We need a tethered camera crawler for looking inside sewers. Our buyers are city sewer departments and water utilities, who buy by tender and keep a machine for ten years. It's a premium product. Price still counts in the scoring, but lost days and slow repairs hurt us more. Think 150 a year. The crew should be able to swap the camera head without opening the hull.

It works in round pipes of 250 to 600 mm bore, with the lens within 15 mm of the pipe's centre. It has to look squarely at any spot on the wall, swing 120° from straight ahead, and bring its own light. Speed is 20 m/min with 70 N of pull, over displaced joints of 20 mm. It gets flooded: IP68, 5 m of water. Crews carry it and lower it through a 600 mm cover into a 1 m chamber, so keep it under 18 kg, and under 700 mm long with the cable standing up. It must hold 600 N on their hook, and 150 N on each arm of their two-armed claw. The head must stand 100 N pressing down, and sometimes carries a 0.3 kg laser. The van's cable is fixed: 6.5 mm, six conductors, aramid yarn, 120 V DC at 2 A. Its anchorage must hold 4.4 kN, because a stuck crawler gets winched out. Crews find it from the street with a 512 Hz locator.

For making it, we have mills, lathes, a press brake, welding and our own assembly and electronics bench. Nearby firms do castings, forgings, laser cutting, plastic and rubber moulding, gear cutting, grinding, heat treatment, anodising, 3D printing and circuit boards.

# The design

**What the pipe and the crew ask for**

1. **The smallest pipe sets the envelope.** I make the crawler 188 mm over its tyres, with 15 mm shoulder radii. In a 250 mm pipe the shoulders carry it, and the pipe's centre lies √(110² − 79²) + 15 = 91.5 mm above the plane under the wheels. In a 600 mm pipe it lies 289 mm above. The lens must therefore rise about 200 mm, yet everything must fold under a roof 216 mm up.

2. **The loads.** These are 4.4 kN on the cable, 600 N on the hook, 150 N on each claw arm and 100 N on the head. At an estimated 15 kg, rubber on wet pipe at a friction of 0.6 gives 15 × 9.81 × 0.6 = 88 N of pull.

**Driving without room to steer**

3. **Skid steering, one motor a side.** Steered wheels would need room to swing that a 250 mm pipe doesn't have. Four such motors, with their bevel pairs, would not fit end to end. Each side has a 60 W brushless gearmotor lying lengthwise and a 2:1 bevel pair, 84:1 in all. In a 250 mm pipe the tyres roll on their shoulders, at a radius of 45 mm. There 94:1, which gives 20 m/min on the full 100 mm wheel, would give only 18. With 84:1 it is 18 × 94/84 = 20 m/min, and 22 on the full wheel. Each side gives 3.6 N m. The tyres slip at 0.6 × 73.5 N × 0.05 m = 2.2 N m, so grip is the limit and not the motor.

4. **Seven equal spur gears join the axles.** Six steps of 37.5 mm make the 225 mm wheelbase, and an odd number turns both axles the same way. A belt would need a tensioner inside a sealed flank. Brass cheeks of about 0.5 kg between the wheels add grip low down.

**Raising the camera from under a low roof**

5. **A parallel arm, hinged at the tail.** A vertical column would need 200 mm of stroke from about 100 mm of folded height, so several sealed stages. An arm hinged at the nose would throw the head far ahead and tip the crawler. From the tail, 340 mm of arm lies over the deck. Swinging from 2° to 57°, it carries the lens from 99 to 373 mm. A link inside it keeps the head level.

6. **A self-locking worm.** Head, carrier and laser weigh about 2.8 kg, and with the arm's own weight they ask 11.5 N m at the bottom. The gearmotor gives 1.2 × 30 × 0.43 = 15 N m. Two 100 N gas springs give 8 N m at the bottom and 14 at the top. The motor then lifts against 3 N m at the bottom and pulls down against 8 at the top. The worm's 4.8° lead holds the arm without a brake. With 100 N more on the head it must hold about 37 N m, or 1.65 kN at the wheel's 22.5 mm radius; whether the bronze teeth stand that must still be calculated.

7. **A way round a dead worm.** The arm takes its torque from two cranks through 6 mm dowels with M4 threads. With these drawn from outside, and the M4 screws beside them removed, the arm swings up until the gas springs are slack. Once their pin is drawn too, the lid can be opened.

**Seeing the whole wall**

8. **Endless roll, then pan.** Roll with 90° of pan faces any spot on the wall. A slip ring carries power and video through the roll joint. Pan stops at 138°, and the controller turns back at 135°.

9. **Small motors behind slipping clutches.** Roll gives 0.2 × 87/13 = 1.3 N m, and pan 0.2 × 66/18 = 0.7. Tolerance rings slip at those values, so a knock doesn't strip the gearmotors.

10. **The roll bearings are the tight spot.** They stand 13 mm apart. With 100 N on the lamps' front edge, 151.5 mm ahead of the rear one, the front one takes 100 × 151.5/13 = 1.17 kN, and about 1.3 kN with the head's weight. That is the whole static rating of a 6803, about 1.3 kN. A wider pair would lengthen the neck, but is needed before release.

**Keeping water out and the cable on**

11. **A gas-filled hull.** Hull and head are machined from 6061 and sealed with cord and twin-lip shaft seals. Nitrogen at 0.7 bar gauge outweighs the 0.5 bar of 5 m of water.

12. **A hinged, detachable cable end.** A cone and wedge pinch the aramid. The connector hangs on a clevis that stands up for lowering and lies flat for driving. At 4.4 kN pulled level, 69 mm above the gearbox's lower edge, each upper M5 screw takes 4.2 kN. That is 293 MPa, against 450 for grade 70.

13. **A hard-drawn wire bail.** At 600 N each 5 mm leg bends at 300 N × 24.5 mm / 12.3 mm³ = 600 MPa. At its pin hole it reaches 474 N × 4 mm / 2.36 mm³ = 800 MPa. Annealed stainless would fold; hard-drawn 301, which yields near 1,000 MPa, holds.

14. **The beacon lies outside.** An aluminium hull would short its 512 Hz field, so it sits in the open trough of the deck.

**Making 150 a year**

- Hull, lid, gearbox, fork, pod, carrier: milled 6061 (the fork from a turned bar), anodised. Casting patterns would cost money and still leave every seal face to machine.
- Axles, lift shaft, roll spigot, trunnions: turned 420 stainless, hardened under the seals and ground.
- Arm: 2.5 mm 304 sheet, laser cut and folded, with pivots reamed afterwards so that they line up.
- Camera socket, cable barrel, plug and cone, arm and link pins: turned 316. Coupling ring on the cable: brass.
- Spur gears: hobbed and case-hardened. Tyres: vulcanised to their hubs.
- Bought: motors, bevels, worm wheel, bearings, seals, gas springs, slip ring, zoom camera, converter, lead plugs, connector inserts.

**Wiring**

- The converter turns 120 V into 24 V for the drives. The main board makes 12 V for the head.
- Two coiled leads run from deck to carrier. Their pins are chosen so that swapped leads power nothing.
- When the winch hauls the crawler back, its motors generate; a resistor on the hull floor takes that power.

**Assembly and repair**

1. Fit idlers, axles and covers to the hull, then the drive motors and converter.
2. Build the lift gearbox and bolt it to the tail. Hang the boards under the lid and close it.
3. Hang link and arm. Swing the arm up until the springs are slack, then pin springs and cranks, and hang the carrier.
4. Build pod, fork and neck, and couple the head by its nut.
5. Fit cable joint and wheels; fill, dip and test.

In the field, the head comes off by one coupling nut, and its contacts part with it. The cable comes off with one ring.

**Check against the brief**

- Lens on centre: met. It is 8 mm high at 250 mm, and on centre from about 261 to beyond 600.
- View: met, 135° of pan and endless roll.
- Light: two LED lamps and two 10 W halogens; to be tested.
- Speed: not shown yet. At 6,000 rpm of the motor it is 20 m/min on the tyres' shoulders in a 250 mm pipe and 22 on the full wheel diameter. In the small pipe that leaves no margin, so the speed is to be timed in such a pipe, and the motor's maker must confirm those revolutions under load and a gearhead of 84/2 = 42:1. Pull of 70 N: to be tested, as it needs a friction of 0.48.
- Joints of 20 mm: the belly clears 24 mm; climbing is to be tested.
- Mass: estimated at 15 kg, to be weighed.
- Length: met, 624 mm folded with the cable upright. Through the 600 mm cover it goes nose down, or level with the arm raised, at 470 mm.
- 5 m of water: to be tested.
- Cable at 4.4 kN: holds by calculation, but the tail screws lose nearly all their preload, so they must become M6 or grade 80; then to be proof-pulled.
- Hook: met by calculation. Claw: met; each peg bends at 150 N × 8 mm / 20.7 mm³ = 58 MPa, and its 3.9 mm neck is pulled by 150 × 8/4 = 300 N, or 25 MPa, against 205 for 316.
- Head at 100 N: the roll bearings have no margin, and the worm wheel's teeth must still be calculated; to be tested with a wider pair. With the arm down the crawler must be held: 100 N × 212 mm would tip it even if its mass sat midway between the axles (147 N × 112 mm). The buyer must say whether it should stand free under that push, which would take ballast at the tail; till then the test holds the tail down, and the handbook warns that a push on the lowered head can tip it. Weighing must confirm where the mass sits, and so how light a push will do it.
- Laser: met within the lift's torque, used looking ahead.
- Locator: beacon fitted, range to be tested.
- Supply: not shown. The converter's output of 200 W is 83% of the cable's 240 W even before its own losses, so we need the cable's losses from the buyer.
- Ten years' use: not shown; wear life is to be worked out.
- Head swap: met.
- Price: not costed.

Still open:

- The coiled leads hang free. Below about 17° of lift, so in pipes under about 400 mm, the crew must lay them outboard or they may be pinched. A guide on the arm must be added.
- The claw's pegs sit ahead of the centre of gravity, so the crawler hangs level only with a light pull on the cable. With a slack cable it would swing tail down, so the handbook tells the crew to keep the cable taut while lowering, and to let nobody stand below. After weighing, the pegs must move over that centre.
- If the lift motor dies with the arm up, the arm stays up until the crawler is out. We have to ask the buyer whether a release from the van is needed.

design.py (build123d, millimetres) builds the pieces and their assembly, and ends with product, the parts list, where each made piece names the folder of its shop programs. Its other words: bodies: what moves as one, the first standing still; joins: how the copies of a body hold; joints: a tree, each at 0 in the pose drawn; stops: copies that meet at the end of a range; loops: pins that close a linkage; couples: gears, screws, belts and cables; rolls: how it runs on the floor; cables: drawn only; order: each copy with the way it comes from, and how far; show: about six seconds of the product at work; along: threaded on before the wire is fixed; yearly: how many are made in a year; spec: the ratings, loads, sizes and flows of such a product; drives: what moves each axis; tools: tool points with their payload. Part 1 of 4:

FILE: design.py
"""Tethered four-wheel sewer inspection crawler with a parallel lift and a roll-and-pan camera.

x points to the rear, y to the right, z up; the origin is on the floor under the front axle.
Lists of (diameter, z, chamfer) are the half sections of turned pieces.
"""
from functools import cache
from math import acos, atan2, cos, degrees, hypot, pi, radians, sin, sqrt, tan

from build123d import *


X, Y, Z = Vector(1, 0, 0), Vector(0, 1, 0), Vector(0, 0, 1)
SIDES = (-1, 1)  # left, right
PITCH = {1.6: 0.35, 2: 0.4, 2.5: 0.45, 3: 0.5, 4: 0.7, 5: 0.8, 6: 1}
CLEAR = {1.6: 1.8, 2: 2.4, 2.5: 2.9, 3: 3.4, 4: 4.5, 5: 5.5, 6: 6.6}
GROOVE = {1: (1.5, 0.75), 1.5: (2, 1.15)}  # width and depth for each size of sealing cord
BEARINGS = {"6001": (12, 28, 8), "6902": (15, 28, 7), "6802": (15, 24, 5), "6801": (12, 21, 5), "7000": (10, 26, 8), "6803": (17, 26, 5)}
LEAD, TIGHT, PRESS, FLOAT = 0.4, 0.01, 0.02, 0.2  # lead-in of bores; interference of an outer ring and of a dowel; end float of a loose outer ring
KEYS = {12: (4, 2.5, 1.8), 15: (5, 3, 2.3)}  # DIN 6885, by shaft: width, depth in the shaft, depth in the hub
SQUARE_PLAY, HEX_PLAY = 0.08, 0.06  # across the flats of a milled shaft end in its broached hub
SEAL_LEAD = 1.5  # a cone of 27 degrees leads each lip seal onto its track: so long, and so much smaller across

# ---- Chassis
WHEEL_D, WHEELBASE, TYRE_IN, TYRE_OUT, TYRE_SHOULDER = 100, 225, 56, 94, 15
HUB_D, HUB_IN, HUB_OUT, HUB_SEAT, HUB_WEB, HUB_PCD = 54, 57, 93, 61, 84, 37
AXLE_Z, MID, TYRE_MID = WHEEL_D / 2, WHEELBASE / 2, (TYRE_IN + TYRE_OUT) / 2
NOSE, TAIL, BODY_Y, BELLY, BODY_TOP, RAMP = -35, 258, 43, 24, 86, 10
FLOOR, BAY_Y, BAY_END_Y, BAY_FRONT, BAY_REAR, BAY_CORNER = 33, 32.5, 28, -24, 250, 7  # motor bay
NOSE_SCREWS = [(s * 18.5, 51) for s in SIDES]
SPUR_M, SPUR_Z, SPUR_W, TRAIN_R, TRAIN_Y = 1.25, 30, 6, 21, 37  # seven equal gears a side
SPUR_STEP = SPUR_M * SPUR_Z
TRAIN = [i * SPUR_STEP - MID for i in range(7)]
COVER_T, COVER_RECESS, COVER_END, BOSS_D, BOSS_Y = 6, 1, 141.5, 34, 60
INNER_BEARING, OUTER_BEARING, SEAL_Y = TRAIN_Y - 8, BODY_Y + COVER_RECESS, BOSS_Y - 7
COVER_SCREWS = [(x, y) for x in (-134.5, *(t + SPUR_STEP / 2 for t in TRAIN[:-1]), 134.5) for y in (-20, 20)]
WEIGHT_T, WEIGHT_TOP, WEIGHT_BEVEL, WEIGHT_EDGE, WEIGHT_SCREWS, PEG = 11, 38, 4, 1, [(0, 29), (0, -9)], (34.5, 29)
WEIGHT_BOSS, WEIGHT_RELIEF, PEG_THREAD = (12, 7), 0.3, 5.5  # a weight seats on the cover's face, and clears the ends of its bosses
BEVEL_M, PINION_Z, CROWN_Z, BEVEL_FACE, CROWN_FACE, CROWN_FLAT = 1, 15, 30, 5, 22.3, 3.8
AXLE_FLAT = CROWN_FLAT - 0.05  # the axle's flats slide into the bevel wheel
MOTOR_Y, MOTOR_X, MOTOR_PCD, MOUNT_FACE, MOUNT_Y, FOOT_T, FOOT_SCREWS = 16.2, 45, 26, 20, 29, 4.5, (10, 26.5, 39)
MOTOR_SCREWS = [(MOTOR_PCD / 2 * cos(radians(a)), MOTOR_PCD / 2 * sin(radians(a))) for a in (45, 135, 225, 315)]
CONVERTER_X, BRICK, CONVERTER_SCREWS = 165, (36.8, 57.9, 12.7), [(s * 13.1, t * 23.6) for s in SIDES for t in SIDES]  # DOSA quarter brick
EARTH, CONVERTER_THREAD = (208, -13), 4
RESISTOR_SCREW, RESISTOR_THREAD, RESISTOR, RESISTOR_TAB = (196, 19), 5, (21, 16, 5), 5.5  # the brake resistor, TO-247

# ---- Lift base: the lid of the body
DECK_X, DECK_Y, DECK_Z, DECK_KNEE, DECK_BEVEL, DECK_CORNER, APRON_Z = 17, 30, 116, 88, 4, 12, 91
TROUGH_X, TROUGH_Y, TROUGH_Z = 58, 26.5, 103
BEACON_X, BEACON, BEACON_GLAND = 164, (36, 12, 16), 198
LID_SCREWS, LID_SEAT = [(x, s * 38.2) for x in (51, 67, 126, 199, 252) for s in SIDES], 90
APRON_SCREWS = [(x, s * 35.5) for x in (-22, 8) for s in SIDES]
SOCKET_Y, SOCKET_Z, VALVE_X, VALVE_Y, VALVE_Z = 20, 100, 93, 34, 94
BOARD_Z, BOARD_W, BOARD_T, BOARD_HOLE_Y, ROOF, ROOF_Y = 90, 55, 1.6, 23.5, 99, BAY_END_Y  # boards hang under the deck
DRIVE_BOARD_L, DRIVE_BOARDS, MAIN_BOARD_L, MAIN_BOARD_X = 50, (81, 134), 84, 205
DRIVE_HOLES, MAIN_HOLES = ([(a * (length / 2 - 4), s * BOARD_HOLE_Y) for a in SIDES for s in SIDES] for length in (DRIVE_BOARD_L, MAIN_BOARD_L))
BOARD_SCREWS = [(x + u, y) for x in DRIVE_BOARDS for u, y in DRIVE_HOLES] + [(MAIN_BOARD_X + u, y) for u, y in MAIN_HOLES]

# ---- Lift
LIFT_X, LIFT_Z, ARM_L, LIFT_ANGLE, LIFT_LOW, LIFT_HIGH = 288, 82.5, 340, 22, 2, 57
SHEET, ARM_Y, SHOULDER, CROWN, CROWN_Y, ARM_FRONT, ARM_REAR = 2.5, 50, 22, 55, 17, -353, -1
ARM_EDGE = 0.3  # the cut edges are broken on both faces
ARM_IN, CRANK_T, CRANK_HUB, CRANK_EYE, CRANK_SCREW = ARM_Y - SHEET, 4, 4, 20, (-31, 5)
CRANK_L, CRANK_RISE, CRANK_PIN_R, CRANK_PIN_D, ARM_PILOT = hypot(*CRANK_SCREW), degrees(atan2(CRANK_SCREW[1], -CRANK_SCREW[0])), 23, 6, 6
CRANK_PIN = tuple(v * CRANK_PIN_R / CRANK_L for v in CRANK_SCREW)
FLANGE = [(ARM_REAR, 18, 0), (10, 6, 8), (10, -10, 9), (-10, -10, 20), (-38, -1, 8), (-48, 9, 10), (-296, 9, 20), (-333, -11, 12), (ARM_FRONT, -11, 11)]
EYE, EYE_D = (-330, 23), 22  # openings of each flank: along the arm, and up the slope from the shoulder
FLANK_HOLES = [(*EYE, EYE_D, EYE_D), (-238, 22, 26, 26), (-294, 30, 3, 3), (-172, 12, 3, 3), (-45, 17, 9, 14), (-14, 17, 6, 14)]
LINK_UP, LINK_W, LINK_T, PIVOT_PLAY = (-2, 45), 12, 4, 0.4
HORN_Y, HORN_R = (LINK_T / 2 + 1 + PIVOT_PLAY, 13), 7
SPRING_Y, SPRING_FOOT, SPRING_HEAD, SPRING_EYE_W, LUG_Y = 15.5, (77, 116), (-60, 37), 10, (20.7, 25.7)
GAS_CLOSED, GAS_STROKE, GAS_TUBE, GAS_CRIMPS = 150, 65, (14, 124), (72, 117)  # an 8/18 gas spring, from its lower eye: closed, it is 85 longer than its stroke
STUD_WELD = 1.5  # chamfer on a stud and its lug, which the weld fills from the back and is dressed flush
HOOD_Y, HOOD_NOSE, HOOD_KNEE, HOOD_TOP = TROUGH_Y - 0.2, 117, 73, 127
HOOD_REAR, BLOCK_SCREWS, POCKET_FRONT, POCKET_TOP = 86, [(64, -10), (64, 10)], 69, 122.8
WORM_M, WORM_D, WORM_L, WHEEL_Z, WHEEL_W, WORM_Y, WHEEL_HUB, SENSOR_W = 1.5, 18, 22, 30, 14, 7, 8, 7
WORM_CENTRES, WORM_SHOULDER, WORM_END = (WORM_D + WORM_M * WHEEL_Z) / 2, 17, 25
WORM_Z = LIFT_Z - WORM_CENTRES
GEARBOX_Y, GEARBOX_TOP, GEARBOX_REAR, GEARBOX_LOW, CAP_T, LIFT_BOSS = 26, 109, 318, 28, 4, 18
LIFT_D, SHAFT_BEARING, LIFT_SEAL, LIFT_SEAL_Y, SENSOR_R, SENSOR_ROTOR = 15, 21, (30, 7), 30, 15, 23  # the seal's outside and width
GEARBOX_SEAT, GEARBOX_SCREWS, GEARBOX_DOWELS = TAIL + 32, [(s * 34, z) for s in SIDES for z in (40, 60)], [(s * 34, 50) for s in SIDES]
CAP_SCREWS = [(x, s * 22.7) for x in (265, 288, 312) for s in SIDES]
FLANGE_T, FLANGE_SCREWS, LIFT_MOTOR_L = 3, [(s * 12, -s * 12) for s in SIDES], 65
LIFT_MOTOR_SCREWS = [(9.5 * cos(radians(a)), 9.5 * sin(radians(a))) for a in (0, 120, 240)]
WELL_L, WELL_Y, WELL_FLOOR, SUMP_L, SUMP_Y, SUMP_FLOOR = 25.5, (-16, 17), 66.5, 19.5, -3, 57  # room for the worm wheel
WIRE_WAY, SENSOR_WAY, GLAND_Y = (-8.5, 61.5), (-11.5, 69.5), -6.5

# ---- Tether: upright, it stands clear of the arm's crown at full lift
HINGE_X, HINGE_Z, TETHER_ANGLE, HINGE_LUG, LUG_LOW = 353, 97, 22, (14, 20), 14
GLAND_BACK, GLAND_WAY = 27, Vector(1, 0, 1).normalized()  # the gland aims at the hinge, halfway between its stops
GLAND_AT = Vector(HINGE_X - GLAND_BACK, GLAND_Y, HINGE_Z - GLAND_BACK)
RAMP_TOP = GLAND_AT + Vector(-7, -GLAND_Y, 7)
LUG_FLOOR = RAMP_TOP.Z - 1
YOKE_Y, YOKE_R, YOKE_WEB, YOKE_END, YOKE_CORNER = 29, 18, 10, 20, 14
BAIL_D, BAIL_Y, BAIL_X, BAIL_LEG, BAIL_PIN, BAIL_LUG = 5, 24.5, 30, (-17, -1.5), -13, 36
BAIL_PIN_D, BAIL_PLAY = 2.5, 0.5  # legs and cross pins have room for the scatter of the bent hoop's span

# ---- Head: x runs rearward from the pan axis, z up from the roll axis
HEAD_AT, HEAD_R, HEAD_FLAT = (-160, 5), 44, 36  # from the arm's front pivot
CARRIER_Y, CARRIER_FRONT, CARRIER_LOW, CARRIER_TOP, CARRIER_BEAM = 22, -20, -18, 32.5, ARM_IN - 1 - PIVOT_PLAY
SOCKET_SCREW, LATCH_SCREWS, LATCH_SET = (-13, 8), [(-15, -6), (-15, 6)], -43
CARRIER_GLAND, CARRIER_WAY = (-1.5, 17), 13  # one in each side, to hold the leads outboard of the carrier
NECK, NECK_FLANGE, CLOCK_R, CLOCK_OUT = 127, 5, 18, 11  # face of the camera socket, the flange on it, and the clocking pin
FORK_BASE, FORK_END, FORK_FLOOR, FORK_BORE, FORK_ROOM, LID_END = 56, 91, 59, 63, 62.4, 98
GAP, CHEEK_Y, CHEEK_NOSE, CHEEK_TOP, CHEEK_CAP = 26.5, 28, -38, 38, 41
HUB_SCREWS = [(s * 19.5, t * 33.5) for s in SIDES for t in SIDES]
STEM_CAP, STEM_PCD, STEM_RING, STEM_RELIEF = 41, 34, 27, 20
STEM_SCREWS = [(STEM_PCD / 2 * cos(radians(a)), STEM_PCD / 2 * sin(radians(a))) for a in (0, 120, 240)]
PAN_BEARING_Z, PAN_SEAL, PAN_SEAL_Z, WIRE_CHANNEL = CHEEK_TOP - BEARINGS["6802"][2], (16, 22, 5), GAP + 1, (14, 27.5)
FINE_M, FINE_W, PAN_W, ROLL_PINION_Z, ROLL_Z, PAN_PINION_Z, PAN_Z = 0.5, 3.5, 3, 13, 87, 18, 66
FINE_SHIFT, ROLL_SLIP, PAN_SLIP = 0.3, 1.3, 0.7  # the pinions' profile shift, against undercut; N m at which the clutches slip, each under 0.2 at its gearmotor
MICRO, MICRO_PILOT, MICRO_SCREWS, MICRO_SHAFT = (12, 10), 4, [(s * 4.5, 0) for s in SIDES], 6.5  # face of an N20 gearmotor
CLUTCH = (14, 15.5)  # seat and bore for the tolerance rings that let roll and pan slip at a knock
ROLL_MOTOR_Z, ROLL_FACE, ROLL_PLATE_T = -FINE_M * (ROLL_PINION_Z + ROLL_Z) / 2, 88, 2.5
ROLL_PLATE_SCREWS, ROLL_PLATE_DOWELS = [(s * 14, -22) for s in SIDES], [(s * 19, -17) for s in SIDES]
ROLL_PLATE_HOLE, ROLL_PLATE_SLOT = 2.52, (3.5, 2.55)  # for the first dowel and for the second
ROLL_BEARINGS, ROLL_SEAL, SLIP_SEAT, SLIP_DRUM, HUB_FLOOR = (96, 109), (115, 121), 104, (106, 121), 95.5
HEAD_BOARD_X, HEAD_BOARD_SCREWS, FILL = 71, [(-24.5, 4), (24.5, 4)], (40, 30.4)
HEAD_VALVE = (68, HEAD_FLAT - 6, -18)
LOOP_X, SADDLE_Y = 86, 26.5  # where the slip ring's lead lies, and where it is fast to the hub
CHEEK_WAY, CHEEK_WAY_SLOPE, CHEEK_WAY_L = (FORK_FLOOR, 29.3), 8, 43  # wire way into the upper cheek
POD_FRONT, POD_REAR, POD_Y, POD_Z, POD_WALL, POD_ROOM, POD_CORNER = -41, 39, 22, 26, 5.5, (-21, 31), 5.2
POD_IN, WINDOW_SEAT, WINDOW_RING, FORK_RING = POD_Z - POD_WALL, -34, 28.5, 66
WING_FRONT, WING_SCREWS, WING_SEAT = -27, [(x, s * z) for x, z in ((-23.5, 22), (36, 12.5)) for s in SIDES], 29
SLOTS, SLOT_W, SLOT_FRONT, SLOT_FLOOR, LED_Y = [5 * i for i in range(-3, 4)], 2, -6, 37, 31.5
TRUNNION_THREAD, TRUNNION_PILOT, TRUNNION_GLAND = (10, 0.75), (PAN_SEAL[0] - SEAL_LEAD, POD_Z - 1), (10.6, POD_Z - 2.3)  # the pod's counterbores: diameter and floor
PAN_MOTOR, PAN_FACE, PAN_PLATE_T = (0, FINE_M * (PAN_PINION_Z + PAN_Z) / 2), -13.5, 2.5
SILL_GAP, SILL_TOP, SILL_T, PAN_EAR_T = 9, -4, 4.5, 5  # the sill in the pod's right opening, which carries the pan drive
PAN_EAR_SCREWS, PAN_EAR_DOWELS = ([(s * 13, z) for s in SIDES] for z in (-12.5, -7.5))
PAN_STOP, STOP_R, STOP_GROOVE = 138, 17, (4, 2.5)  # a pin in the lower cheek runs in an arc under the pod
CAMERA_SCREWS, BLANK_SCREWS = [(-10, -10), (-10, 10)], [(-34, -15), (-31, 0), (-34, 15)]
LAMP_Y, LAMP_Z, LAMP_FACE, BASE_R, BASE_CENTRE, BASE_TOP, LAMP_LID_T = 19, 60, -6, 30, 9, 68, 5
LAMP_SCREWS, FINS, FIN_GAP, FIN_DEPTH = [(10, s * 11.5) for s in SIDES], (52, 58, 64), 2.5, 2.5
BASE_NECK, BASE_NECK_TOP, BASE_FLOOR, TONGUE, TONGUE_T = 5, 46.5, 49, 18, 5  # the lamp base steps in under its fins
PLUGS = [((-8, -26, 147), (-35, -19, -47)), ((-9, -11, 146), (-33, 33, -32))]  # in-line plugs: upper end, way they hang
PLUG_L = 60


# ================================================================ features that many pieces share
def on(at, z, x=None):
    """The place with its origin at a point and its z along a direction."""
    return Location(Plane(origin=at, z_dir=z, x_dir=x))


def flank(side, x=MID, y=BODY_Y, z=AXLE_Z):
    """A plane on one side of the crawler: z outward, y up."""
    return Plane((x, side * y, z), x_dir=(-side, 0, 0), z_dir=(0, side, 0))


def drill(points, out, d, depth, lead=0.0):
    """Holes that open toward out, with a 45 degree lead-in."""
    with Locations(*[on(p, out) for p in points]):
        Cylinder(d / 2, depth, align=(Align.CENTER, Align.CENTER, Align.MAX), mode=Mode.SUBTRACT)
        if lead:
            Cone(d / 2, d / 2 + lead, lead, align=(Align.CENTER, Align.CENTER, Align.MAX), mode=Mode.SUBTRACT)


def tap_depths(d, screw_depth):
    """How deep the thread and its core hole go, for a screw that goes in so deep."""
    depth = round(screw_depth + 1.6 * PITCH[d], 1)
    return depth, round(depth + 1.7 * PITCH[d], 1)


def tap(points, out, d, screw_depth):
    """Blind threads."""
    for size, depth in zip((d, d - PITCH[d]), tap_depths(d, screw_depth)):
        drill(points, out, size, depth)


def sink(points, out, d, depth):
    """Clearance holes, countersunk for ISO 10642."""
    drill(points, out, CLEAR[d], depth, lead=1.12 * d - CLEAR[d] / 2)


def chamfered(section):
    """The corners of a half section as (radius, z), with its chamfers cut."""
    corners, points = [Vector(p[0] / 2, p[1]) for p in section], []
    for i, p in enumerate(section):
        here, ends = corners[i], (corners[i - 1], corners[(i + 1) % len(corners)])
        points += [here + (end - here).normalized() * p[2] for end in ends] if len(p) > 2 else [here]
    return [(round(p.X, 4), round(p.Y, 4)) for p in points]


def turn(section, plane=Plane.XZ, axis=Axis.Z, mode=Mode.ADD):
    """Revolves a half section."""
    with BuildSketch(plane) as half:
        with BuildLine():
            Polyline(*chamfered(section), close=True)
        make_face()
    revolve(half.sketch, axis, mode=mode)


def outline(corners):
    """A flat face from (x, y, corner radius)."""
    with BuildSketch() as shape:
        with BuildLine():
            Polyline(*[c[:2] for c in corners], close=True)
        make_face()
        for x, y, r in (c for c in corners if len(c) > 2 and c[2]):
            fillet(shape.vertices().sort_by_distance((x, y, 0))[0], r)
    return shape.sketch


def pad(shape, plane, start, end, mode=Mode.ADD):
    """Extrudes a flat shape between two levels of a plane."""
    extrude(plane.offset(start) * shape, end - start, dir=plane.z_dir, mode=mode)


def pocket(shape, plane, start, end):
    pad(shape, plane, start, end, Mode.SUBTRACT)


def panel(x0, x1, y0, y1, r=0):
    return outline([(x0, y0, r), (x1, y0, r), (x1, y1, r), (x0, y1, r)])


def groove(path, plane, level, cord):
    """The groove for a sealing cord along the rim of path, sunk into the face at that level."""
    width, depth = GROOVE[cord]
    face, rim = path.face(), path.face().outer_wire()
    ring = Face(rim.offset_2d(width / 2)) - Face(rim.offset_2d(-width / 2))
    pocket(ring, plane, level - depth, level)


@cache
def make_cord(path, cord):
    """An endless NBR cord that lies in its groove under z = 0."""
    rim = path().face().outer_wire().moved(Pos(0, 0, cord / 2 - GROOVE[cord][1]))
    with BuildPart() as part:
        with BuildSketch(Plane(rim @ 0, z_dir=rim % 0)):
            Circle(cord / 2)
        sweep(path=rim, is_frenet=False)
    return part.part


def half_tooth(m, teeth, r, backlash, shift=0.0):
    """Half the angle that an involute tooth of 20 degrees takes up at radius r."""
    base, involute = m * teeth / 2 * cos(radians(20)), lambda a: tan(a) - a
    return (pi / 2 + 2 * shift * tan(radians(20)) - backlash / m) / teeth + involute(radians(20)) - involute(acos(min(base / r, 1)))


def teeth_of(m, teeth, backlash, shift=0.0):
    """The outline of a spur gear, with a tooth on +x."""
    pitch = m * teeth / 2
    root, tip = pitch + (shift - 1.25) * m, pitch + (shift + 1) * m
    low = max(root, pitch * cos(radians(20)))
    flank_radii = (low, (low + tip) / 2, tip)
    spot = lambda r, a: (r * cos(a), r * sin(a))
    edges = []
    for a in (2 * pi * i / teeth for i in range(teeth)):
        up, down = ([spot(r, a + s * half_tooth(m, teeth, r, backlash, shift)) for r in flank_radii] for s in SIDES)
        foot = half_tooth(m, teeth, low, backlash, shift)
        edges += [Edge.make_three_point_arc(*up), Edge.make_three_point_arc(up[2], spot(tip, a), down[2]), Edge.make_three_point_arc(*down),
                  Edge.make_three_point_arc(spot(root, a + foot), spot(root, a + pi / teeth), spot(root, a + 2 * pi / teeth - foot))]
        if low > root:
            edges += [Edge.make_line(spot(root, a - foot), up[0]), Edge.make_line(down[0], spot(root, a + foot))]
    return Face(Wire(edges))


def hexagon(across):
    with BuildSketch() as shape:
        RegularPolygon(across / 2, 6, major_radius=False)
    return shape.sketch


def square(across):
    return panel(-across / 2, across / 2, -across / 2, across / 2)


def dee(d, flat):
    """A circle with a flat so far from its centre, toward +x."""
    with BuildSketch() as shape:
        Circle(d / 2)
        split(bisect_by=Plane.YZ.offset(flat), keep=Keep.BOTTOM)
    return shape.sketch


def keyseat(shaft_d, z, length):
    """A seat for a DIN 6885 key, on +x."""
    width, depth, _ = KEYS[shaft_d]
    with BuildSketch(Plane.YZ.offset(shaft_d / 2 - depth)) as seat:
        with Locations((0, z)):
            SlotOverall(length, width, rotation=90)
    extrude(seat.sketch, width, mode=Mode.SUBTRACT)


def keyway(bore, start, end):
    """The keyway of a hub, DIN 6885."""
    width, _, depth = KEYS[bore]
    pocket(panel(0, bore / 2 + depth, -width / 2, width / 2), Plane.XY, start, end)


def seal_lead(d, z, way=1):
    """The cone that begins at z and rises that way to a seal's track, as part of a half section."""
    return [(d - SEAL_LEAD, z), (d, z + way * SEAL_LEAD)][::way]


def driver_slot(width, start, end):
    pocket(panel(-30, 30, -width / 2, width / 2), Plane.XY, start, end)


def plain(section):
    """A piece that is only turned."""
    with BuildPart() as part:
        turn(section)
    return part.part


def sleeve(bore, outside, start, end, edge=0.3):
    return [(bore, start, edge), (outside, start, edge), (outside, end, edge), (bore, end, edge)]


SIDE_VIEW = Plane(origin=(0, 0, 0), x_dir=X, z_dir=-Y)  # draws (x, z); its levels are -y


# ================================================================ chassis
def train_outline(r=TRAIN_R, waist=6):
    with BuildSketch() as shape:
        with Locations(*[(x, 0) for x in TRAIN]):
            Circle(r)
        fillet(shape.vertices().filter_by(lambda v: abs(v.Y) > 1), waist)
    return shape.sketch


def train_seal():
    return train_outline(TRAIN_R + 2.2, 3.8)


def bay_outline(grow=0.0):
    half = [(BAY_FRONT - grow, BAY_END_Y + grow, BAY_CORNER + grow), (16, BAY_END_Y + grow, 7), (27, BAY_Y + grow, 7), (WHEELBASE - 27, BAY_Y + grow, 7),
            (WHEELBASE - 16, BAY_END_Y + grow, 7), (BAY_REAR + grow, BAY_END_Y + grow, BAY_CORNER + grow)]
    return outline([(x, -y, r) for x, y, r in half] + half[::-1])


def bay_seal():
    return bay_outline(1.9)


BLOCK_FACE = Plane((TAIL, 0, 0), x_dir=-Y, z_dir=-X)


def tail_seal():
    return panel(-28.5, 20.5, 32, 75.5, 9)


@cache
def make_body():
    """The pressure-tight tub: motor bay from above, a gear train in each flank."""
    with BuildPart() as part:
        pad(outline([(NOSE, BELLY + RAMP), (NOSE + RAMP, BELLY), (TAIL, BELLY), (TAIL, BODY_TOP), (NOSE, BODY_TOP)]), SIDE_VIEW, -BODY_Y, BODY_Y)
        chamfer(part.edges().filter_by(Axis.Z).group_by(Axis.X)[0], 2)
        pocket(bay_outline(), Plane.XY, FLOOR, BODY_TOP)
        groove(bay_seal(), Plane.XY, BODY_TOP, 1.5)
        tap([(x, y, BODY_TOP) for x, y in LID_SCREWS + APRON_SCREWS], Z, 4, 8)
        tap([(x, 0, FLOOR) for x in FOOT_SCREWS], Z, 4, 5.5)  # the M4 cores in the floor are flat-bottomed: the belly under them is a pressure wall
        tap([(NOSE, y, z) for y, z in NOSE_SCREWS], -X, 3, 6)  # for a bumper
        drill([(NOSE, y, z) for y, z in NOSE_SCREWS], -X, 3, 2, lead=1.86)
        tap([(*EARTH, FLOOR)], Z, 4, 5.2)  # its seat is left bare of anodising
        tap([(CONVERTER_X + x, y, FLOOR) for x, y in CONVERTER_SCREWS], Z, 3, CONVERTER_THREAD)
        tap([(*RESISTOR_SCREW, FLOOR)], Z, 3, RESISTOR_THREAD)
        for s in SIDES:
            pocket(train_outline(), flank(s), TRAIN_Y - BODY_Y, 0)
            groove(train_seal(), flank(s), 0, 1.5)
            axles = [(x, s * TRAIN_Y, AXLE_Z) for x in (0, WHEELBASE)]
            drill(axles, s * Y, 28, TRAIN_Y - INNER_BEARING + FLOAT, LEAD)
            drill(axles, s * Y, 24, 12)
            drill([(MID + x, s * TRAIN_Y, AXLE_Z) for x in TRAIN[1:-1]], s * Y, 6 - PRESS, 6, LEAD)
            tap([(MID - PEG[0], s * BODY_Y, AXLE_Z + PEG[1])], s * Y, 5, PEG_THREAD)
            tap([(MID + x, s * BODY_Y, AXLE_Z + z) for x, z in COVER_SCREWS], s * Y, 3, 6)
        pocket(panel(-17.5, 25.5, 35, 72.5, 6), Plane.YZ, BAY_REAR - 4, TAIL)  # for the lift motor and the tether's wires
        tap([(TAIL, y, z) for y, z in GEARBOX_SCREWS], X, 5, 8)
        drill([(TAIL, y, z) for y, z in GEARBOX_DOWELS], X, 4 - PRESS, 7, LEAD)
    return part.part


@cache
def make_side_cover():
    """Closes a gear train and carries the outer bearings and the lip seals; it fits either side."""
    half = [(COVER_END - 7, BELLY - AXLE_Z, 2), (COVER_END, BELLY - AXLE_Z + 7, 2), (COVER_END, 20, 2), (COVER_END - 7, 27, 2), (70, 27, 10), (58, BODY_TOP - AXLE_Z - 0.5, 6)]
    with BuildPart() as part:
        pad(outline(half + [(-x, y, r) for x, y, r in half[::-1]]), Plane.XY, 0, COVER_T)
        with Locations(*[(s * MID, 0, 0) for s in SIDES]):
            Cylinder(BOSS_D / 2, BOSS_Y - BODY_Y, align=(Align.CENTER, Align.CENTER, Align.MIN))
        with Locations(*[(x, y, COVER_T) for x, y in WEIGHT_SCREWS]):  # bosses keep the weight's threads blind
            Cylinder(WEIGHT_BOSS[0] / 2, WEIGHT_BOSS[1], align=(Align.CENTER, Align.CENTER, Align.MIN))
        pocket(train_outline(), Plane.XY, 0, COVER_RECESS)
        drill([(s * MID, 0, COVER_RECESS) for s in SIDES], -Z, 28 - TIGHT, 8, LEAD)
        drill([(s * MID, 0, BOSS_Y - BODY_Y) for s in SIDES], Z, 24, 10, LEAD)
        drill([(x, 0, COVER_RECESS) for x in TRAIN[1:-1]], -Z, 6.1, 3, LEAD)
        sink([(x, y, COVER_T) for x, y in COVER_SCREWS], Z, 3, COVER_T)
        tap([(x, y, COVER_T + WEIGHT_BOSS[1]) for x, y in WEIGHT_SCREWS], Z, 5, 6)
        drill([(s * PEG[0], PEG[1], COVER_T) for s in SIDES], Z, 6, COVER_T)
    return part.part


def weight_outline():
    return outline([(-50.5, -18, 2), (64.5, -18, 2), (64.5, WEIGHT_TOP), (-15.5, WEIGHT_TOP), (-15.5, 18.5, 8), (-50.5, 6.5, 3)])


@cache
def make_left_weight():
    """Brass cheek between the wheels, for grip; its notch leaves the lowering peg free."""
    with BuildPart() as part:
        pad(weight_outline(), Plane.XY, 0, WEIGHT_T)
        chamfer(part.edges().group_by(Axis.Z)[-1], WEIGHT_EDGE)
        pocket(outline([(WEIGHT_TOP, WEIGHT_T - WEIGHT_BEVEL), (WEIGHT_TOP, WEIGHT_T), (WEIGHT_TOP - WEIGHT_BEVEL, WEIGHT_T)]), Plane.YZ, -MID, MID)
        sink([(x, y, WEIGHT_T) for x, y in WEIGHT_SCREWS], Z, 5, WEIGHT_T)
        drill([(x, y, 0) for x, y in WEIGHT_SCREWS], -Z, WEIGHT_BOSS[0] + 0.2, WEIGHT_BOSS[1] + WEIGHT_RELIEF)
        tap([(x, y, WEIGHT_T) for x in (8.5, 46) for y in (12, 24)], Z, 4, 5)  # for wheel spacers and skids
    return part.part


@cache
def make_right_weight():
    with BuildPart() as part:
        add(make_left_weight())
        mirror(about=Plane.YZ, mode=Mode.REPLACE)
    return part.part


PEG_TIP = -COVER_T - PEG_THREAD  # the shank bears in the cover, and the thread holds in the body
LOWERING_PEG = [(0, PEG_TIP), (5, PEG_TIP, 0.5), (5, -COVER_T), (3.9, -COVER_T), (3.9, 1.3 - COVER_T), (5.95, 1.3 - COVER_T), (5.95, 0), (8, 0), (8, 8), (12, 8, 0.5), (12, 11, 0.8), (0, 11)]


@cache
def make_lowering_peg():
    with BuildPart() as part:
        turn(LOWERING_PEG)
        driver_slot(1.5, 9.5, 11)
    return part.part


@cache
def make_lift_base():
    """Lid of the body: a sloped deck with the trough for the gas springs, and the boards under it."""
    lugs = [(56, 64), (98, 117), (151, 171)]
    edge = [(25, ROOF_Y, 4)] + [p for a, b in lugs for p in ((a, ROOF_Y, 3.2), (a, 19.5, 3), (b, 19.5, 3), (b, ROOF_Y, 3.2))] + [(239, ROOF_Y, 3.2), (239, 19.5, 3), (BAY_REAR, 19.5, 3.2)]
    mouth = [(25, ROOF_Y, 4), (BAY_REAR, ROOF_Y, BAY_CORNER)]  # inside the bay's rim, so that the lid covers its seal all round
    with BuildPart() as part:
        pad(outline([(-BODY_Y, BODY_TOP), (BODY_Y, BODY_TOP), (BODY_Y, DECK_KNEE), (DECK_Y, DECK_Z), (-DECK_Y, DECK_Z), (-BODY_Y, DECK_KNEE)]), Plane.YZ, NOSE + 2, TAIL - 0.5)
        pocket(panel(NOSE, DECK_X + DECK_CORNER, -BODY_Y - 1, BODY_Y + 1) - panel(DECK_X, TAIL, -BODY_Y, BODY_Y, DECK_CORNER), Plane.XY, APRON_Z, DECK_Z)
        pocket(outline([(DECK_X, DECK_Z - DECK_BEVEL), (DECK_X + DECK_BEVEL, DECK_Z), (DECK_X, DECK_Z)]), SIDE_VIEW, -BODY_Y, BODY_Y)
        pocket(panel(TROUGH_X, TAIL + 10, -TROUGH_Y, TROUGH_Y, 4.5), Plane.XY, TROUGH_Z, DECK_Z)
        pocket(outline([(x, -y, r) for x, y, r in mouth] + mouth[::-1]), Plane.XY, BODY_TOP, BOARD_Z)
        pocket(outline([(x, -y, r) for x, y, r in edge] + edge[::-1]), Plane.XY, BOARD_Z, ROOF)
        pocket(panel(25, 52, -ROOF_Y, ROOF_Y, 4), Plane.XY, ROOF, SOCKET_Z + 8)
        tap([(x, y, BOARD_Z) for x, y in BOARD_SCREWS], -Z, 3, 4.5)
        with BuildSketch(Plane.XY.offset(LID_SEAT)) as flutes:  # counterbores that open outward
            with Locations(*[(x, y + (5 if y > 0 else -5)) for x, y in LID_SCREWS]):
                SlotCenterToCenter(10, 8, rotation=90)
        extrude(flutes.sketch, DECK_Z - LID_SEAT, mode=Mode.SUBTRACT)
        drill([(x, y, LID_SEAT) for x, y in LID_SCREWS], Z, CLEAR[4], LID_SEAT - BODY_TOP)
        sink([(x, y, APRON_Z) for x, y in APRON_SCREWS], Z, 4, APRON_Z - BODY_TOP)
        for d, depth in ((CLEAR[4], TROUGH_Z - ROOF), (8, GROOVE[1.5][1])):  # with a seat for an O-ring
            drill([(x, y, TROUGH_Z) for x, y in BLOCK_SCREWS], Z, d, depth)
        drill([(BEACON_GLAND, 0, TROUGH_Z)], Z, 8, TROUGH_Z - ROOF)
        drill([(DECK_X, s * SOCKET_Y, SOCKET_Z) for s in SIDES], -X, 12, 8)
        drill([(SPRING_FOOT[0], -BODY_Y, SPRING_FOOT[1])], -Y, 7, 2 * BODY_Y)  # way in and out for the springs' pin
        for s in SIDES:
            pocket(panel(191, 214, *sorted((s * 31.5, s * 55)), 6), Plane.XY, 95, DECK_Z)  # for the lowering claw
            pocket(panel(-8, 8, -5.5, 5.5, 5), flank(s, VALVE_X, VALVE_Y, VALVE_Z), 0, 10)
            drill([(VALVE_X, s * VALVE_Y, VALVE_Z)], s * Y, 5, VALVE_Y - ROOF_Y + 1)
    return part.part


@cache
def make_motor_mount():
    """Holds both drive gearmotors, and a bearing close behind each bevel pinion; the play of its screws sets the bevels' mesh."""
    height, (_, seat, width) = AXLE_Z - FLOOR, BEARINGS["6801"]
    axes = [(MOUNT_FACE, s * MOTOR_Y, height) for s in SIDES]
    with BuildPart() as part:
        pad(panel(MOUNT_FACE, MOTOR_X, -MOUNT_Y, MOUNT_Y), Plane.XY, 0, height + 14)
        pad(outline([(4, -6, 3), (MOUNT_FACE, -6, 6.5), (MOUNT_FACE, -15), (MOTOR_X, -15), (MOTOR_X, 15), (MOUNT_FACE, 15), (MOUNT_FACE, 6, 6.5), (4, 6, 3)]), Plane.XY, 0, FOOT_T)
        drill(axes, -X, seat - TIGHT, width, 0.3)
        drill([(MOTOR_X, y, z) for x, y, z in axes], X, 19, MOTOR_X - MOUNT_FACE, LEAD)
        drill([(x, y + u, z + v) for x, y, z in axes for u, v in MOTOR_SCREWS], -X, 3.2, MOTOR_X - MOUNT_FACE)
        drill([(x, 0, height + 14) for x in FOOT_SCREWS[1:]], Z, 7.5, height + 14 - FOOT_T)
        drill([(x, 0, FOOT_T) for x in FOOT_SCREWS], Z, CLEAR[4], FOOT_T)
    return part.part


# Axles, gears and wheels lie along z, which for axles and hubs counts from the crawler's middle. Wheel seat: 12 H7/f7, key 4 x 4, screw M6. Grooves for DIN 471.
AXLE_END = HUB_WEB - 1
AXLE_OUTER = [(12, OUTER_BEARING + 8), *seal_lead(15, OUTER_BEARING + 8), (15, HUB_SEAT, 0.5), (11.97, HUB_SEAT), (11.97, AXLE_END, 0.5), (0, AXLE_END)]
FRONT_AXLE = [(0, 19.5), (9.97, 19.5, 0.4), (9.97, CROWN_FACE - 1.1), (9.6, CROWN_FACE - 1.1), (9.6, CROWN_FACE), (9.97, CROWN_FACE), (9.97, INNER_BEARING + 0.2), (12, INNER_BEARING + 0.2, 0.4)] + AXLE_OUTER
REAR_AXLE = [(0, 25.5), (12, 25.5, 0.5), (12, INNER_BEARING - 1.1), (11.5, INNER_BEARING - 1.1), (11.5, INNER_BEARING), (12, INNER_BEARING)] + AXLE_OUTER
GEAR_KEY, WHEEL_KEY = (TRAIN_Y + OUTER_BEARING) / 2, HUB_SEAT + 7
GEAR_SEAT_L, WHEEL_KEY_L, AXLE_THREAD = 10, 12, (6, 8)
AXLE_SEATS = [(12, REAR_AXLE[0][1], OUTER_BEARING + 8), (15, OUTER_BEARING + 8, HUB_SEAT)]  # ground, for bearings and seal; the seal's track is hardened


def axle_features():
    keyseat(12, GEAR_KEY, GEAR_SEAT_L)
    keyseat(12, WHEEL_KEY, WHEEL_KEY_L)
    tap([(0, 0, AXLE_END)], Z, *AXLE_THREAD)


@cache
def make_front_axle():
    with BuildPart() as part:
        turn(FRONT_AXLE)
        axle_features()
        for s in SIDES:
            pocket(panel(s * AXLE_FLAT, s * 7, -6, 6), Plane.XY, 19.5, INNER_BEARING + 0.2)  # flats for the bevel wheel
    return part.part


@cache
def make_rear_axle():
    with BuildPart() as part:
        turn(REAR_AXLE)
        axle_features()
    return part.part


SPUR_TIP, SPUR_BACKLASH = SPUR_M * (SPUR_Z + 2), 0.06
AXLE_GEAR = [(12, 0, 0.3), (16, 0), (16, 0.5), (SPUR_TIP, 0.5), (SPUR_TIP, 0.5 + SPUR_W), (16, 0.5 + SPUR_W), (16, 1 + SPUR_W), (12, 1 + SPUR_W, 0.3)]
IDLER_GEAR = [(9, 0.15, 0.3), (16, 0.15), (16, 0.5), (SPUR_TIP, 0.5), (SPUR_TIP, 0.5 + SPUR_W), (16, 0.5 + SPUR_W), (16, 0.85 + SPUR_W), (9, 0.85 + SPUR_W, 0.3)]


@cache
def make_axle_gear():
    with BuildPart() as part:
        turn(AXLE_GEAR)
        pad(teeth_of(SPUR_M, SPUR_Z, SPUR_BACKLASH), Plane.XY, -1, 9, Mode.INTERSECT)
        keyway(12, 0, 1 + SPUR_W)
    return part.part


@cache
def make_idler_gear():
    with BuildPart() as part:
        turn(IDLER_GEAR)
        pad(teeth_of(SPUR_M, SPUR_Z, SPUR_BACKLASH), Plane.XY, -1, 9, Mode.INTERSECT)
    return part.part


HUB_WAIST = [(HUB_D, HUB_IN + 4), (HUB_D - 6, HUB_IN + 4), (HUB_D - 6, HUB_OUT - 4), (HUB_D, HUB_OUT - 4)]  # keys the rubber
HUB = [(12, HUB_SEAT, 0.5), (BOSS_D + 1, HUB_SEAT), (BOSS_D + 1, HUB_IN, 0.5), (HUB_D, HUB_IN), *HUB_WAIST, (HUB_D, HUB_OUT), (21, HUB_OUT, 0.8), (21, HUB_WEB), (12, HUB_WEB, 0.3)]  # it laps the boss closely, against grit
HUB_HOLES = [(HUB_PCD / 2 * cos(radians(a)), HUB_PCD / 2 * sin(radians(a))) for a in range(0, 360, 60)]


@cache
def make_hub():
    with BuildPart() as part:
        turn(HUB)
        keyway(12, HUB_SEAT, HUB_WEB)
        tap([(x, y, HUB_OUT) for x, y in HUB_HOLES], Z, 5, 10)  # for a second wheel
    return part.part


@cache
def make_tyre():
    """Solid rubber, vulcanised onto the hub, with rings moulded in its shoulders."""
    r = WHEEL_D / 2
    section = [(HUB_D / 2, HUB_IN), (HUB_D / 2 + 2, TYRE_IN), (r, TYRE_IN, TYRE_SHOULDER), (r, TYRE_OUT, TYRE_SHOULDER), (HUB_D / 2 + 2, TYRE_OUT), (HUB_D / 2, HUB_OUT)]
    with BuildPart() as part:
        revolve(Plane.XZ * Pos(0, -TYRE_MID) * outline(section + [(d / 2, z) for d, z in HUB_WAIST[::-1]]), Axis.Z)
        for s in SIDES:
            for ring, rise in ((43, 15.2), (47, 11.4)):
                turn(sleeve(2 * ring - 1.4, 2 * ring + 1.4, *sorted((s * rise, s * 25))), mode=Mode.SUBTRACT)
    return part.part


# ================================================================ lift
def well_outline(grow=0.0):
    return panel(LIFT_X - WELL_L - grow, LIFT_X + WELL_L + grow, WELL_Y[0] - grow, WELL_Y[1] + grow, 5.2 + grow)


def cap_seal():
    return well_outline(2)


@cache
def make_pivot_block():
    """Worm gearbox of the lift, bolted to the body's tail, with the lugs of the tether's hinge."""
    heel, toe = (HINGE_X + YOKE_WEB, HINGE_Z - LUG_LOW), lambda x: (x, HINGE_Z - LUG_LOW - (HINGE_X + YOKE_WEB - x))
    with BuildPart() as part:
        pad(outline([(TAIL, GEARBOX_LOW), (LIFT_X + LIFT_BOSS, GEARBOX_LOW, 4), (LIFT_X + LIFT_BOSS, LIFT_Z + LIFT_BOSS, LIFT_BOSS), (TAIL, LIFT_Z + LIFT_BOSS)]), SIDE_VIEW, -BODY_Y, BODY_Y)
        pad(outline([(TAIL, GEARBOX_LOW), toe(GEARBOX_REAR - 10), toe(GEARBOX_REAR), (GEARBOX_REAR, GEARBOX_TOP), (TAIL, GEARBOX_TOP)]), SIDE_VIEW, -GEARBOX_Y, GEARBOX_Y)
        lugs = outline([toe(GEARBOX_REAR), (*heel, 2), (heel[0], HINGE_Z + YOKE_WEB, YOKE_WEB + 1.5), (GEARBOX_REAR, HINGE_Z + YOKE_WEB)])
        pad(lugs, SIDE_VIEW, -HINGE_LUG[1], HINGE_LUG[1])  # their flats stop the yoke level and upright
        pocket(panel(GEARBOX_REAR, heel[0] + 10, -HINGE_LUG[0], HINGE_LUG[0], 5.2), Plane.XY, LUG_FLOOR, GEARBOX_TOP)
        pocket(panel(0, 60, -HINGE_LUG[0], HINGE_LUG[0], 5.2), Plane(RAMP_TOP, x_dir=X - Z, z_dir=GLAND_WAY), 0, 60)
        for s in SIDES:
            drill([(HINGE_X, s * HINGE_LUG[1], HINGE_Z)], s * Y, 8, HINGE_LUG[1] - HINGE_LUG[0], LEAD)
            drill([(LIFT_X, s * BODY_Y, LIFT_Z)], s * Y, LIFT_SEAL[0], BODY_Y - LIFT_SEAL_Y, LEAD)
            drill([(LIFT_X, s * LIFT_SEAL_Y, LIFT_Z)], s * Y, BEARINGS["6902"][1] - TIGHT, LIFT_SEAL_Y - SHAFT_BEARING, LEAD)
            drill([(LIFT_X, s * BODY_Y, LIFT_Z)], s * Y, 24, 30)
        pocket(well_outline(), Plane.XY, WELL_FLOOR, GEARBOX_TOP)
        pocket(panel(LIFT_X - SUMP_L, LIFT_X + SUMP_L, SUMP_Y, WELL_Y[1], 5.2), Plane.XY, SUMP_FLOOR, WELL_FLOOR)
        groove(cap_seal(), Plane.XY, GEARBOX_TOP, 1.5)
        tap([(x, y, GEARBOX_TOP) for x, y in CAP_SCREWS], Z, 3, 6)
        drill([(TAIL, WORM_Y, WORM_Z)], -X, BEARINGS["7000"][1], LIFT_X + WORM_END - TAIL, LEAD)
        drill([(TAIL, WORM_Y, WORM_Z)], -X, 20, LIFT_X + WORM_END + 1 - TAIL)
        drill([(TAIL, *WIRE_WAY)], -X, 7, GEARBOX_REAR + 1 - TAIL)  # the tether's wires pass clear of the gears
        drill([(TAIL, *SENSOR_WAY)], -X, 4, 7)
        drill([GLAND_AT], GLAND_WAY, 8, 8)
        drill([GLAND_AT], GLAND_WAY, 6.75, 13)
        groove(tail_seal(), BLOCK_FACE, 0, 1.5)
        tap([(TAIL, WORM_Y - y, WORM_Z + z) for z, y in FLANGE_SCREWS], -X, 3, 5)
        drill([(TAIL, y, z) for y, z in GEARBOX_DOWELS], -X, 4.1, 6, LEAD)
        drill([(LIFT_X + LIFT_BOSS, y, z) for y, z in GEARBOX_SCREWS], X, 9.5, LIFT_X + LIFT_BOSS - GEARBOX_SEAT)
        drill([(GEARBOX_SEAT, y, z) for y, z in GEARBOX_SCREWS], X, CLEAR[5], GEARBOX_SEAT - TAIL)
    return part.part


@cache
def make_gear_cap():
    """Closes the gearbox and carries the rear pivot of the levelling link."""
    x, z = LIFT_X + LINK_UP[0], LIFT_Z + LINK_UP[1]
    top = GEARBOX_TOP + CAP_T
    with BuildPart() as part:
        pad(panel(TAIL, GEARBOX_REAR, -GEARBOX_Y - 1, GEARBOX_Y + 1, 5), Plane.XY, GEARBOX_TOP, top)
        pad(outline([(x - HORN_R, top), (x + HORN_R, top), (x + HORN_R, z + HORN_R, HORN_R - 0.1), (x - HORN_R, z + HORN_R, HORN_R - 0.1)]), SIDE_VIEW, -HORN_Y[1], -HORN_Y[0])
        drill([(x, HORN_Y[0], z)], -Y, 6, 10)
        sink([(u, y, top) for u, y in CAP_SCREWS], Z, 3, CAP_T)
    return part.part


JOURNAL, WORM_TIP, TANG = 10.01, WORM_D + 2 * WORM_M, (3, 5)  # ground to m5, for the bearings
WORM_HALF = [(WORM_TIP, WORM_L / 2, 1), (13, WORM_L / 2), (13, WORM_SHOULDER), (JOURNAL, WORM_SHOULDER), (JOURNAL, WORM_END, 0.4), (0, WORM_END)]
WORM = [(p[0], -p[1], *p[2:]) for p in WORM_HALF[::-1]] + WORM_HALF
WORM_SEATS = [(JOURNAL, -WORM_END, -WORM_SHOULDER), (JOURNAL, WORM_SHOULDER, WORM_END)]
WORM_ROOT, WORM_GAP = WORM_D / 2 - 1.25 * WORM_M, 1.03  # radius and width of the groove's floor


@cache
def make_worm():
    """Single start, right hand, hardened; at 4.8 degrees it locks itself, and holds the lift without a brake."""
    lead, depth = pi * WORM_M, 2.5 * WORM_M
    wide = WORM_GAP / 2 + depth * tan(radians(20))
    with BuildPart() as thread:
        with BuildSketch(Plane.XZ):
            Polygon((WORM_ROOT, -WORM_GAP / 2), (WORM_ROOT + depth, -wide), (WORM_ROOT + depth, wide), (WORM_ROOT, WORM_GAP / 2), align=None)
        sweep(path=Edge.make_helix(lead, lead, WORM_ROOT), is_frenet=True)
    with BuildPart() as part:
        turn(WORM)
        for i in range(-3, 3):
            add(Pos(0, 0, i * lead) * thread.part, mode=Mode.SUBTRACT)
        driver_slot(TANG[0], -WORM_END, TANG[1] - WORM_END)  # takes the gearmotor's tang
    return part.part


WHEEL_BACK, WHEEL_OUTSIDE, WHEEL_BACKLASH = -WHEEL_W / 2 - WHEEL_HUB, WORM_M * (WHEEL_Z + 3), 0.05
WORM_WHEEL = [(LIFT_D, WHEEL_BACK, 0.3), (26, WHEEL_BACK, 0.5), (26, -WHEEL_W / 2), (WHEEL_OUTSIDE, -WHEEL_W / 2, 1), (WHEEL_OUTSIDE, WHEEL_W / 2, 1), (LIFT_D, WHEEL_W / 2, 0.3)]

def wheel_gap(z):
    """The gap that the worm's thread sweeps out of its wheel, so far from the wheel's middle."""
    pitch, lean = WORM_M * WHEEL_Z / 2, tan(radians(20))
    root, tip = (sqrt((WORM_D / 2 + k * WORM_M) ** 2 - z * z) for k in (1.25, 1))
    spot = lambda r, a: Vector(r * cos(a), r * sin(a), z)

    def flank_point(side, h):
        r, depth = hypot(h, z), h - WORM_D / 2
        along = side * (pi * WORM_M / 4 + WHEEL_BACKLASH + (WORM_D / 2 - r) * lean) + WORM_M / 2 * atan2(z, h)
        contact = depth / (side * lean * h / r + WORM_M / 2 * z / r ** 2)
        if h == root:
            return spot(pitch - depth, (along + side * 0.1 * WORM_M) / (pitch - depth))
        return spot(hypot(contact, pitch - depth), atan2(contact, pitch - depth) - (contact - along) / pitch)

    up, down = ([flank_point(s, h) for h in (root, *(tip + (WORM_ROOT - 0.2 - tip) * k / 3 for k in range(4)))] for s in SIDES)
    return Wire([Edge.make_spline(up), Edge.make_line(up[-1], down[-1]), Edge.make_spline(down[::-1]), Edge.make_line(down[0], up[0])])


@cache
def make_worm_wheel():
    """A stock wheel with a throat: it wraps the worm, and touches it along lines."""
    gap = Solid.make_loft([wheel_gap((WHEEL_W + 0.2) * k / 6) for k in range(-3, 4)])
    with BuildPart() as part:
        turn(WORM_WHEEL)
        Torus(WORM_CENTRES, WORM_D / 2 - WORM_M, mode=Mode.SUBTRACT)
        with PolarLocations(0, WHEEL_Z, 180 / WHEEL_Z):
            add(gap, mode=Mode.SUBTRACT)
        keyway(LIFT_D, WHEEL_BACK, WHEEL_W / 2)
    return part.part


SENSOR_BACK = WORM_Y + WHEEL_BACK - SENSOR_W
SHAFT_SQUARE, SHAFT_THREAD, LIFT_KEY, LIFT_KEY_L = 10, (5, 7), (SENSOR_BACK + WORM_Y + WHEEL_W / 2) / 2, 28
SHAFT_COLLAR, SHAFT_CLIP, SHAFT_GROOVE, SQUARE_ROOT = 18, SHAFT_BEARING + BEARINGS["6902"][2], 14.3, ARM_IN - CRANK_T - CRANK_HUB  # groove for DIN 471
SHAFT_END = [(LIFT_D, SHAFT_CLIP), (SHAFT_GROOVE, SHAFT_CLIP), (SHAFT_GROOVE, SHAFT_CLIP + 1.1), (LIFT_D, SHAFT_CLIP + 1.1), *seal_lead(LIFT_D, SQUARE_ROOT, -1), (LIFT_D - SEAL_LEAD, ARM_IN, 0.4), (0, ARM_IN)]
LIFT_SHAFT = [(p[0], -p[1], *p[2:]) for p in SHAFT_END[::-1]] + [(LIFT_D, -SHAFT_BEARING), (SHAFT_COLLAR, -SHAFT_BEARING), (SHAFT_COLLAR, SENSOR_BACK), (LIFT_D, SENSOR_BACK)] + SHAFT_END
SHAFT_SEATS = [(LIFT_D, -SQUARE_ROOT, -SHAFT_BEARING), (LIFT_D, SENSOR_BACK, SQUARE_ROOT)]  # hardened and ground, for sensor, wheel, bearings and seals
WHEEL_SPACER = sleeve(LIFT_D + 0.1, SHAFT_COLLAR + 0.5, WORM_Y + WHEEL_W / 2, SHAFT_BEARING)


@cache
def make_lift_shaft():
    with BuildPart() as part:
        turn(LIFT_SHAFT)
        keyseat(LIFT_D, LIFT_KEY, LIFT_KEY_L)
        for s in SIDES:
            pocket(Rot(0, 0, LIFT_ANGLE + CRANK_RISE) * (square(16) - square(SHAFT_SQUARE - SQUARE_PLAY)), Plane.XY, s * SQUARE_ROOT, s * ARM_IN)
            tap([(0, 0, s * ARM_IN)], s * Z, *SHAFT_THREAD)
    return part.part


@cache
def make_wheel_spacer():
    return plain(WHEEL_SPACER)


PILOT_END, FLUTE_W, FLANGE_BORE = LIFT_X - WORM_END - TAIL, 6, 12
FLANGE_PILOT = [(25.98, 0), (25.98, PILOT_END, 0.3), (21, PILOT_END), (21, 0)]


def flange_outline(body=14.5, ear=3.5):
    """A two-bolt flange: tangents join its round body to both ears."""
    lean = acos((body - ear) / hypot(*FLANGE_SCREWS[0]))
    tip, waist = body / cos(lean), body / sin(lean)
    return Rot(0, 0, -45) * outline([(tip, 0, ear), (0, waist, body), (-tip, 0, ear), (0, -waist, body)])


@cache
def make_lift_motor_flange():
    """Carries the lift gearmotor; its pilot is faced to take the end play out of the worm's bearings."""
    with BuildPart() as part:
        pad(flange_outline(), Plane.XY, -FLANGE_T, 0)
        turn(FLANGE_PILOT)
        drill([(0, 0, 0)], Z, FLANGE_BORE, FLANGE_T)
        with BuildSketch() as flutes:  # ways for the gearmotor's screws
            with PolarLocations(9.5 + 3, 3):
                SlotCenterToCenter(6, FLUTE_W)
        extrude(flutes.sketch, PILOT_END, mode=Mode.SUBTRACT)
        sink([(x, y, 0) for x, y in LIFT_MOTOR_SCREWS], Z, 2, FLANGE_T)
        drill([(x, y, 0) for x, y in FLANGE_SCREWS], Z, CLEAR[3], FLANGE_T)
    return part.part


def crank_outline():
    with BuildSketch() as shape:
        SlotCenterPoint((CRANK_L / 2, 0), (CRANK_L, 0), 12)
        Circle(CRANK_EYE / 2)
        fillet(shape.vertices().filter_by(lambda v: 1 < v.X < 12 and abs(v.Y) > 1), 15)
    return shape.sketch


@cache
def make_lift_crank():
    """Takes the shaft's torque into the arm by a dowel, inside each rear ear; the screw only holds it flat."""
    with BuildPart() as part:
        pad(crank_outline(), Plane.XY, 0, CRANK_T)
        pad(ring_path(CRANK_EYE), Plane.XY, -CRANK_HUB, 0)
        pocket(square(SHAFT_SQUARE), Plane.XY, -CRANK_HUB, CRANK_T)
        drill([(CRANK_PIN_R, 0, CRANK_T)], Z, CRANK_PIN_D, CRANK_T)
        drill([(CRANK_L, 0, CRANK_T)], Z, 4, CRANK_T)
    return part.part


PULL_DOWEL = [(4, 0), (CRANK_PIN_D + PRESS, 0, 0.2), (CRANK_PIN_D + PRESS, SHEET + CRANK_T, 0.4), (4, SHEET + CRANK_T)]


@cache
def make_crank_pin():
    """A pull dowel: an M4 screw in its thread draws it from outside at any lift, and frees the arm from the worm."""
    return plain(PULL_DOWEL)


def arm_flank(side, x=0, up=0):
    """A plane on the arm's sloping flank: x along the arm, z outward."""
    slope = Vector(0, -side, 1).normalized()
    return Plane(Vector(x, side * ARM_Y, SHOULDER) + slope * up, x_dir=X, z_dir=(0, side, 1))


ARM_REAMED = [(0, 0, ARM_PILOT), (*CRANK_PIN, CRANK_PIN_D + 0.05), (-ARM_L, 0, 10)]
ARM_HOLES = ARM_REAMED + [(*CRANK_SCREW, CLEAR[4])]


@cache
def make_arm():
    """Folded channel with a flat crown and 45 degree flanks; the origin is its rear pivot."""
    shift = SHEET * tan(radians(22.5))
    outer = [(ARM_Y, -15), (ARM_Y, SHOULDER, 2 * SHEET), (CROWN_Y, CROWN, 2 * SHEET)]
    inner = [(ARM_IN, -15), (ARM_IN, SHOULDER - shift, SHEET), (CROWN_Y - shift, CROWN - SHEET, SHEET)]
    across = lambda half: half + [(-p[0], *p[1:]) for p in half[::-1]]
    with BuildPart() as part:
        pad(outline(across(outer) + across(inner)[::-1]), Plane.YZ, ARM_FRONT, 15)
        pad(outline([(ARM_FRONT, 60), (ARM_REAR, 60)] + FLANGE), SIDE_VIEW, -60, 60, Mode.INTERSECT)
        for s in SIDES:
            for x, up, length, height in FLANK_HOLES:
                with BuildSketch(arm_flank(s, x, up)):
                    Circle(length / 2) if length == height else RectangleRounded(length, height, 2.5)
                extrude(amount=-SHEET, mode=Mode.SUBTRACT)
        skins = part.faces().filter_by(lambda face: face.bounding_box().size.X > ARM_L)
        cut = (part.faces() - skins).edges()
        chamfer([edge for edge in skins.edges() if edge in cut], ARM_EDGE)
        for s in SIDES:
            for x, z, d in ARM_HOLES:
                drill([(x, s * ARM_Y, z)], s * Y, d, SHEET)
    return part.part


ARM_EYE = [(13, -SHEET - 2, 0.5), (EYE_D + 2.5, -SHEET - 2, 1.2), (EYE_D + 2.5, -SHEET), (EYE_D, -SHEET), (EYE_D, 0), (28, 0), (28, 2.5, 1), (13, 2.5, 1)]


@cache
def make_arm_eye():
    """A bought grommet, for the lead of an accessory."""
    return plain(ARM_EYE)


def link_outline():
    with BuildSketch() as shape:
        with Locations((-ARM_L / 2, 0)):
            Rectangle(ARM_L, LINK_W)
        with Locations((0, 0), (-ARM_L, 0)):
            Circle(HORN_R + 0.3)
    return shape.sketch


@cache
def make_level_link():
    with BuildPart() as part:
        pad(link_outline(), Plane.XY, 0, LINK_T)
        drill([(0, 0, LINK_T), (-ARM_L, 0, LINK_T)], Z, 10, LINK_T)
    return part.part


def pin_section(eye, head):
    """A shoulder screw for a bushed eye of that thickness; the head's section counts from its underside."""
    shank = eye + 1 + 2 * PIVOT_PLAY
    return [(0, -9), (6, -9, 0.6), (6, -1.6), (4.7, -1.6), (4.7, 0), (7.96, 0, 0.2), (7.96, shank), (13, shank)] + [(p[0], shank + p[1], *p[2:]) for p in head]


PIVOT_PIN, LINK_PIN = pin_section(SHEET, [(13, 4, 0.8), (0, 4)]), pin_section(LINK_T, [(13, 2, 0.4), (9.5, 2), (9.5, 6.5, 0.6), (0, 6.5)])
PIVOT_PIN_TOP, LINK_PIN_TOP, LINK_SOCKET = PIVOT_PIN[-1][1], LINK_PIN[-1][1], (5, 3.5)  # across flats, deep


@cache
def make_pivot_pin():
    with BuildPart() as part:
        turn(PIVOT_PIN)
        driver_slot(1.5, PIVOT_PIN_TOP - 2, PIVOT_PIN_TOP)
    return part.part


@cache
def make_link_pin():
    across, depth = LINK_SOCKET
    with BuildPart() as part:
        turn(LINK_PIN)
        drill([(0, 0, LINK_PIN_TOP)], Z, across - 0.1, depth + 1)  # room for the broach's chips
        pocket(hexagon(across), Plane.XY, LINK_PIN_TOP - depth, LINK_PIN_TOP)
    return part.part


def hood_outline():
    return outline([(TROUGH_X, -HOOD_Y, 5), (HOOD_REAR, -HOOD_Y), (HOOD_REAR, HOOD_Y), (TROUGH_X, HOOD_Y, 5)])


def eye_pocket(side):
    half = SPRING_EYE_W / 2 + 0.2
    return panel(POCKET_FRONT, HOOD_REAR + 4, side * SPRING_Y - half, side * SPRING_Y + half, 3.2)
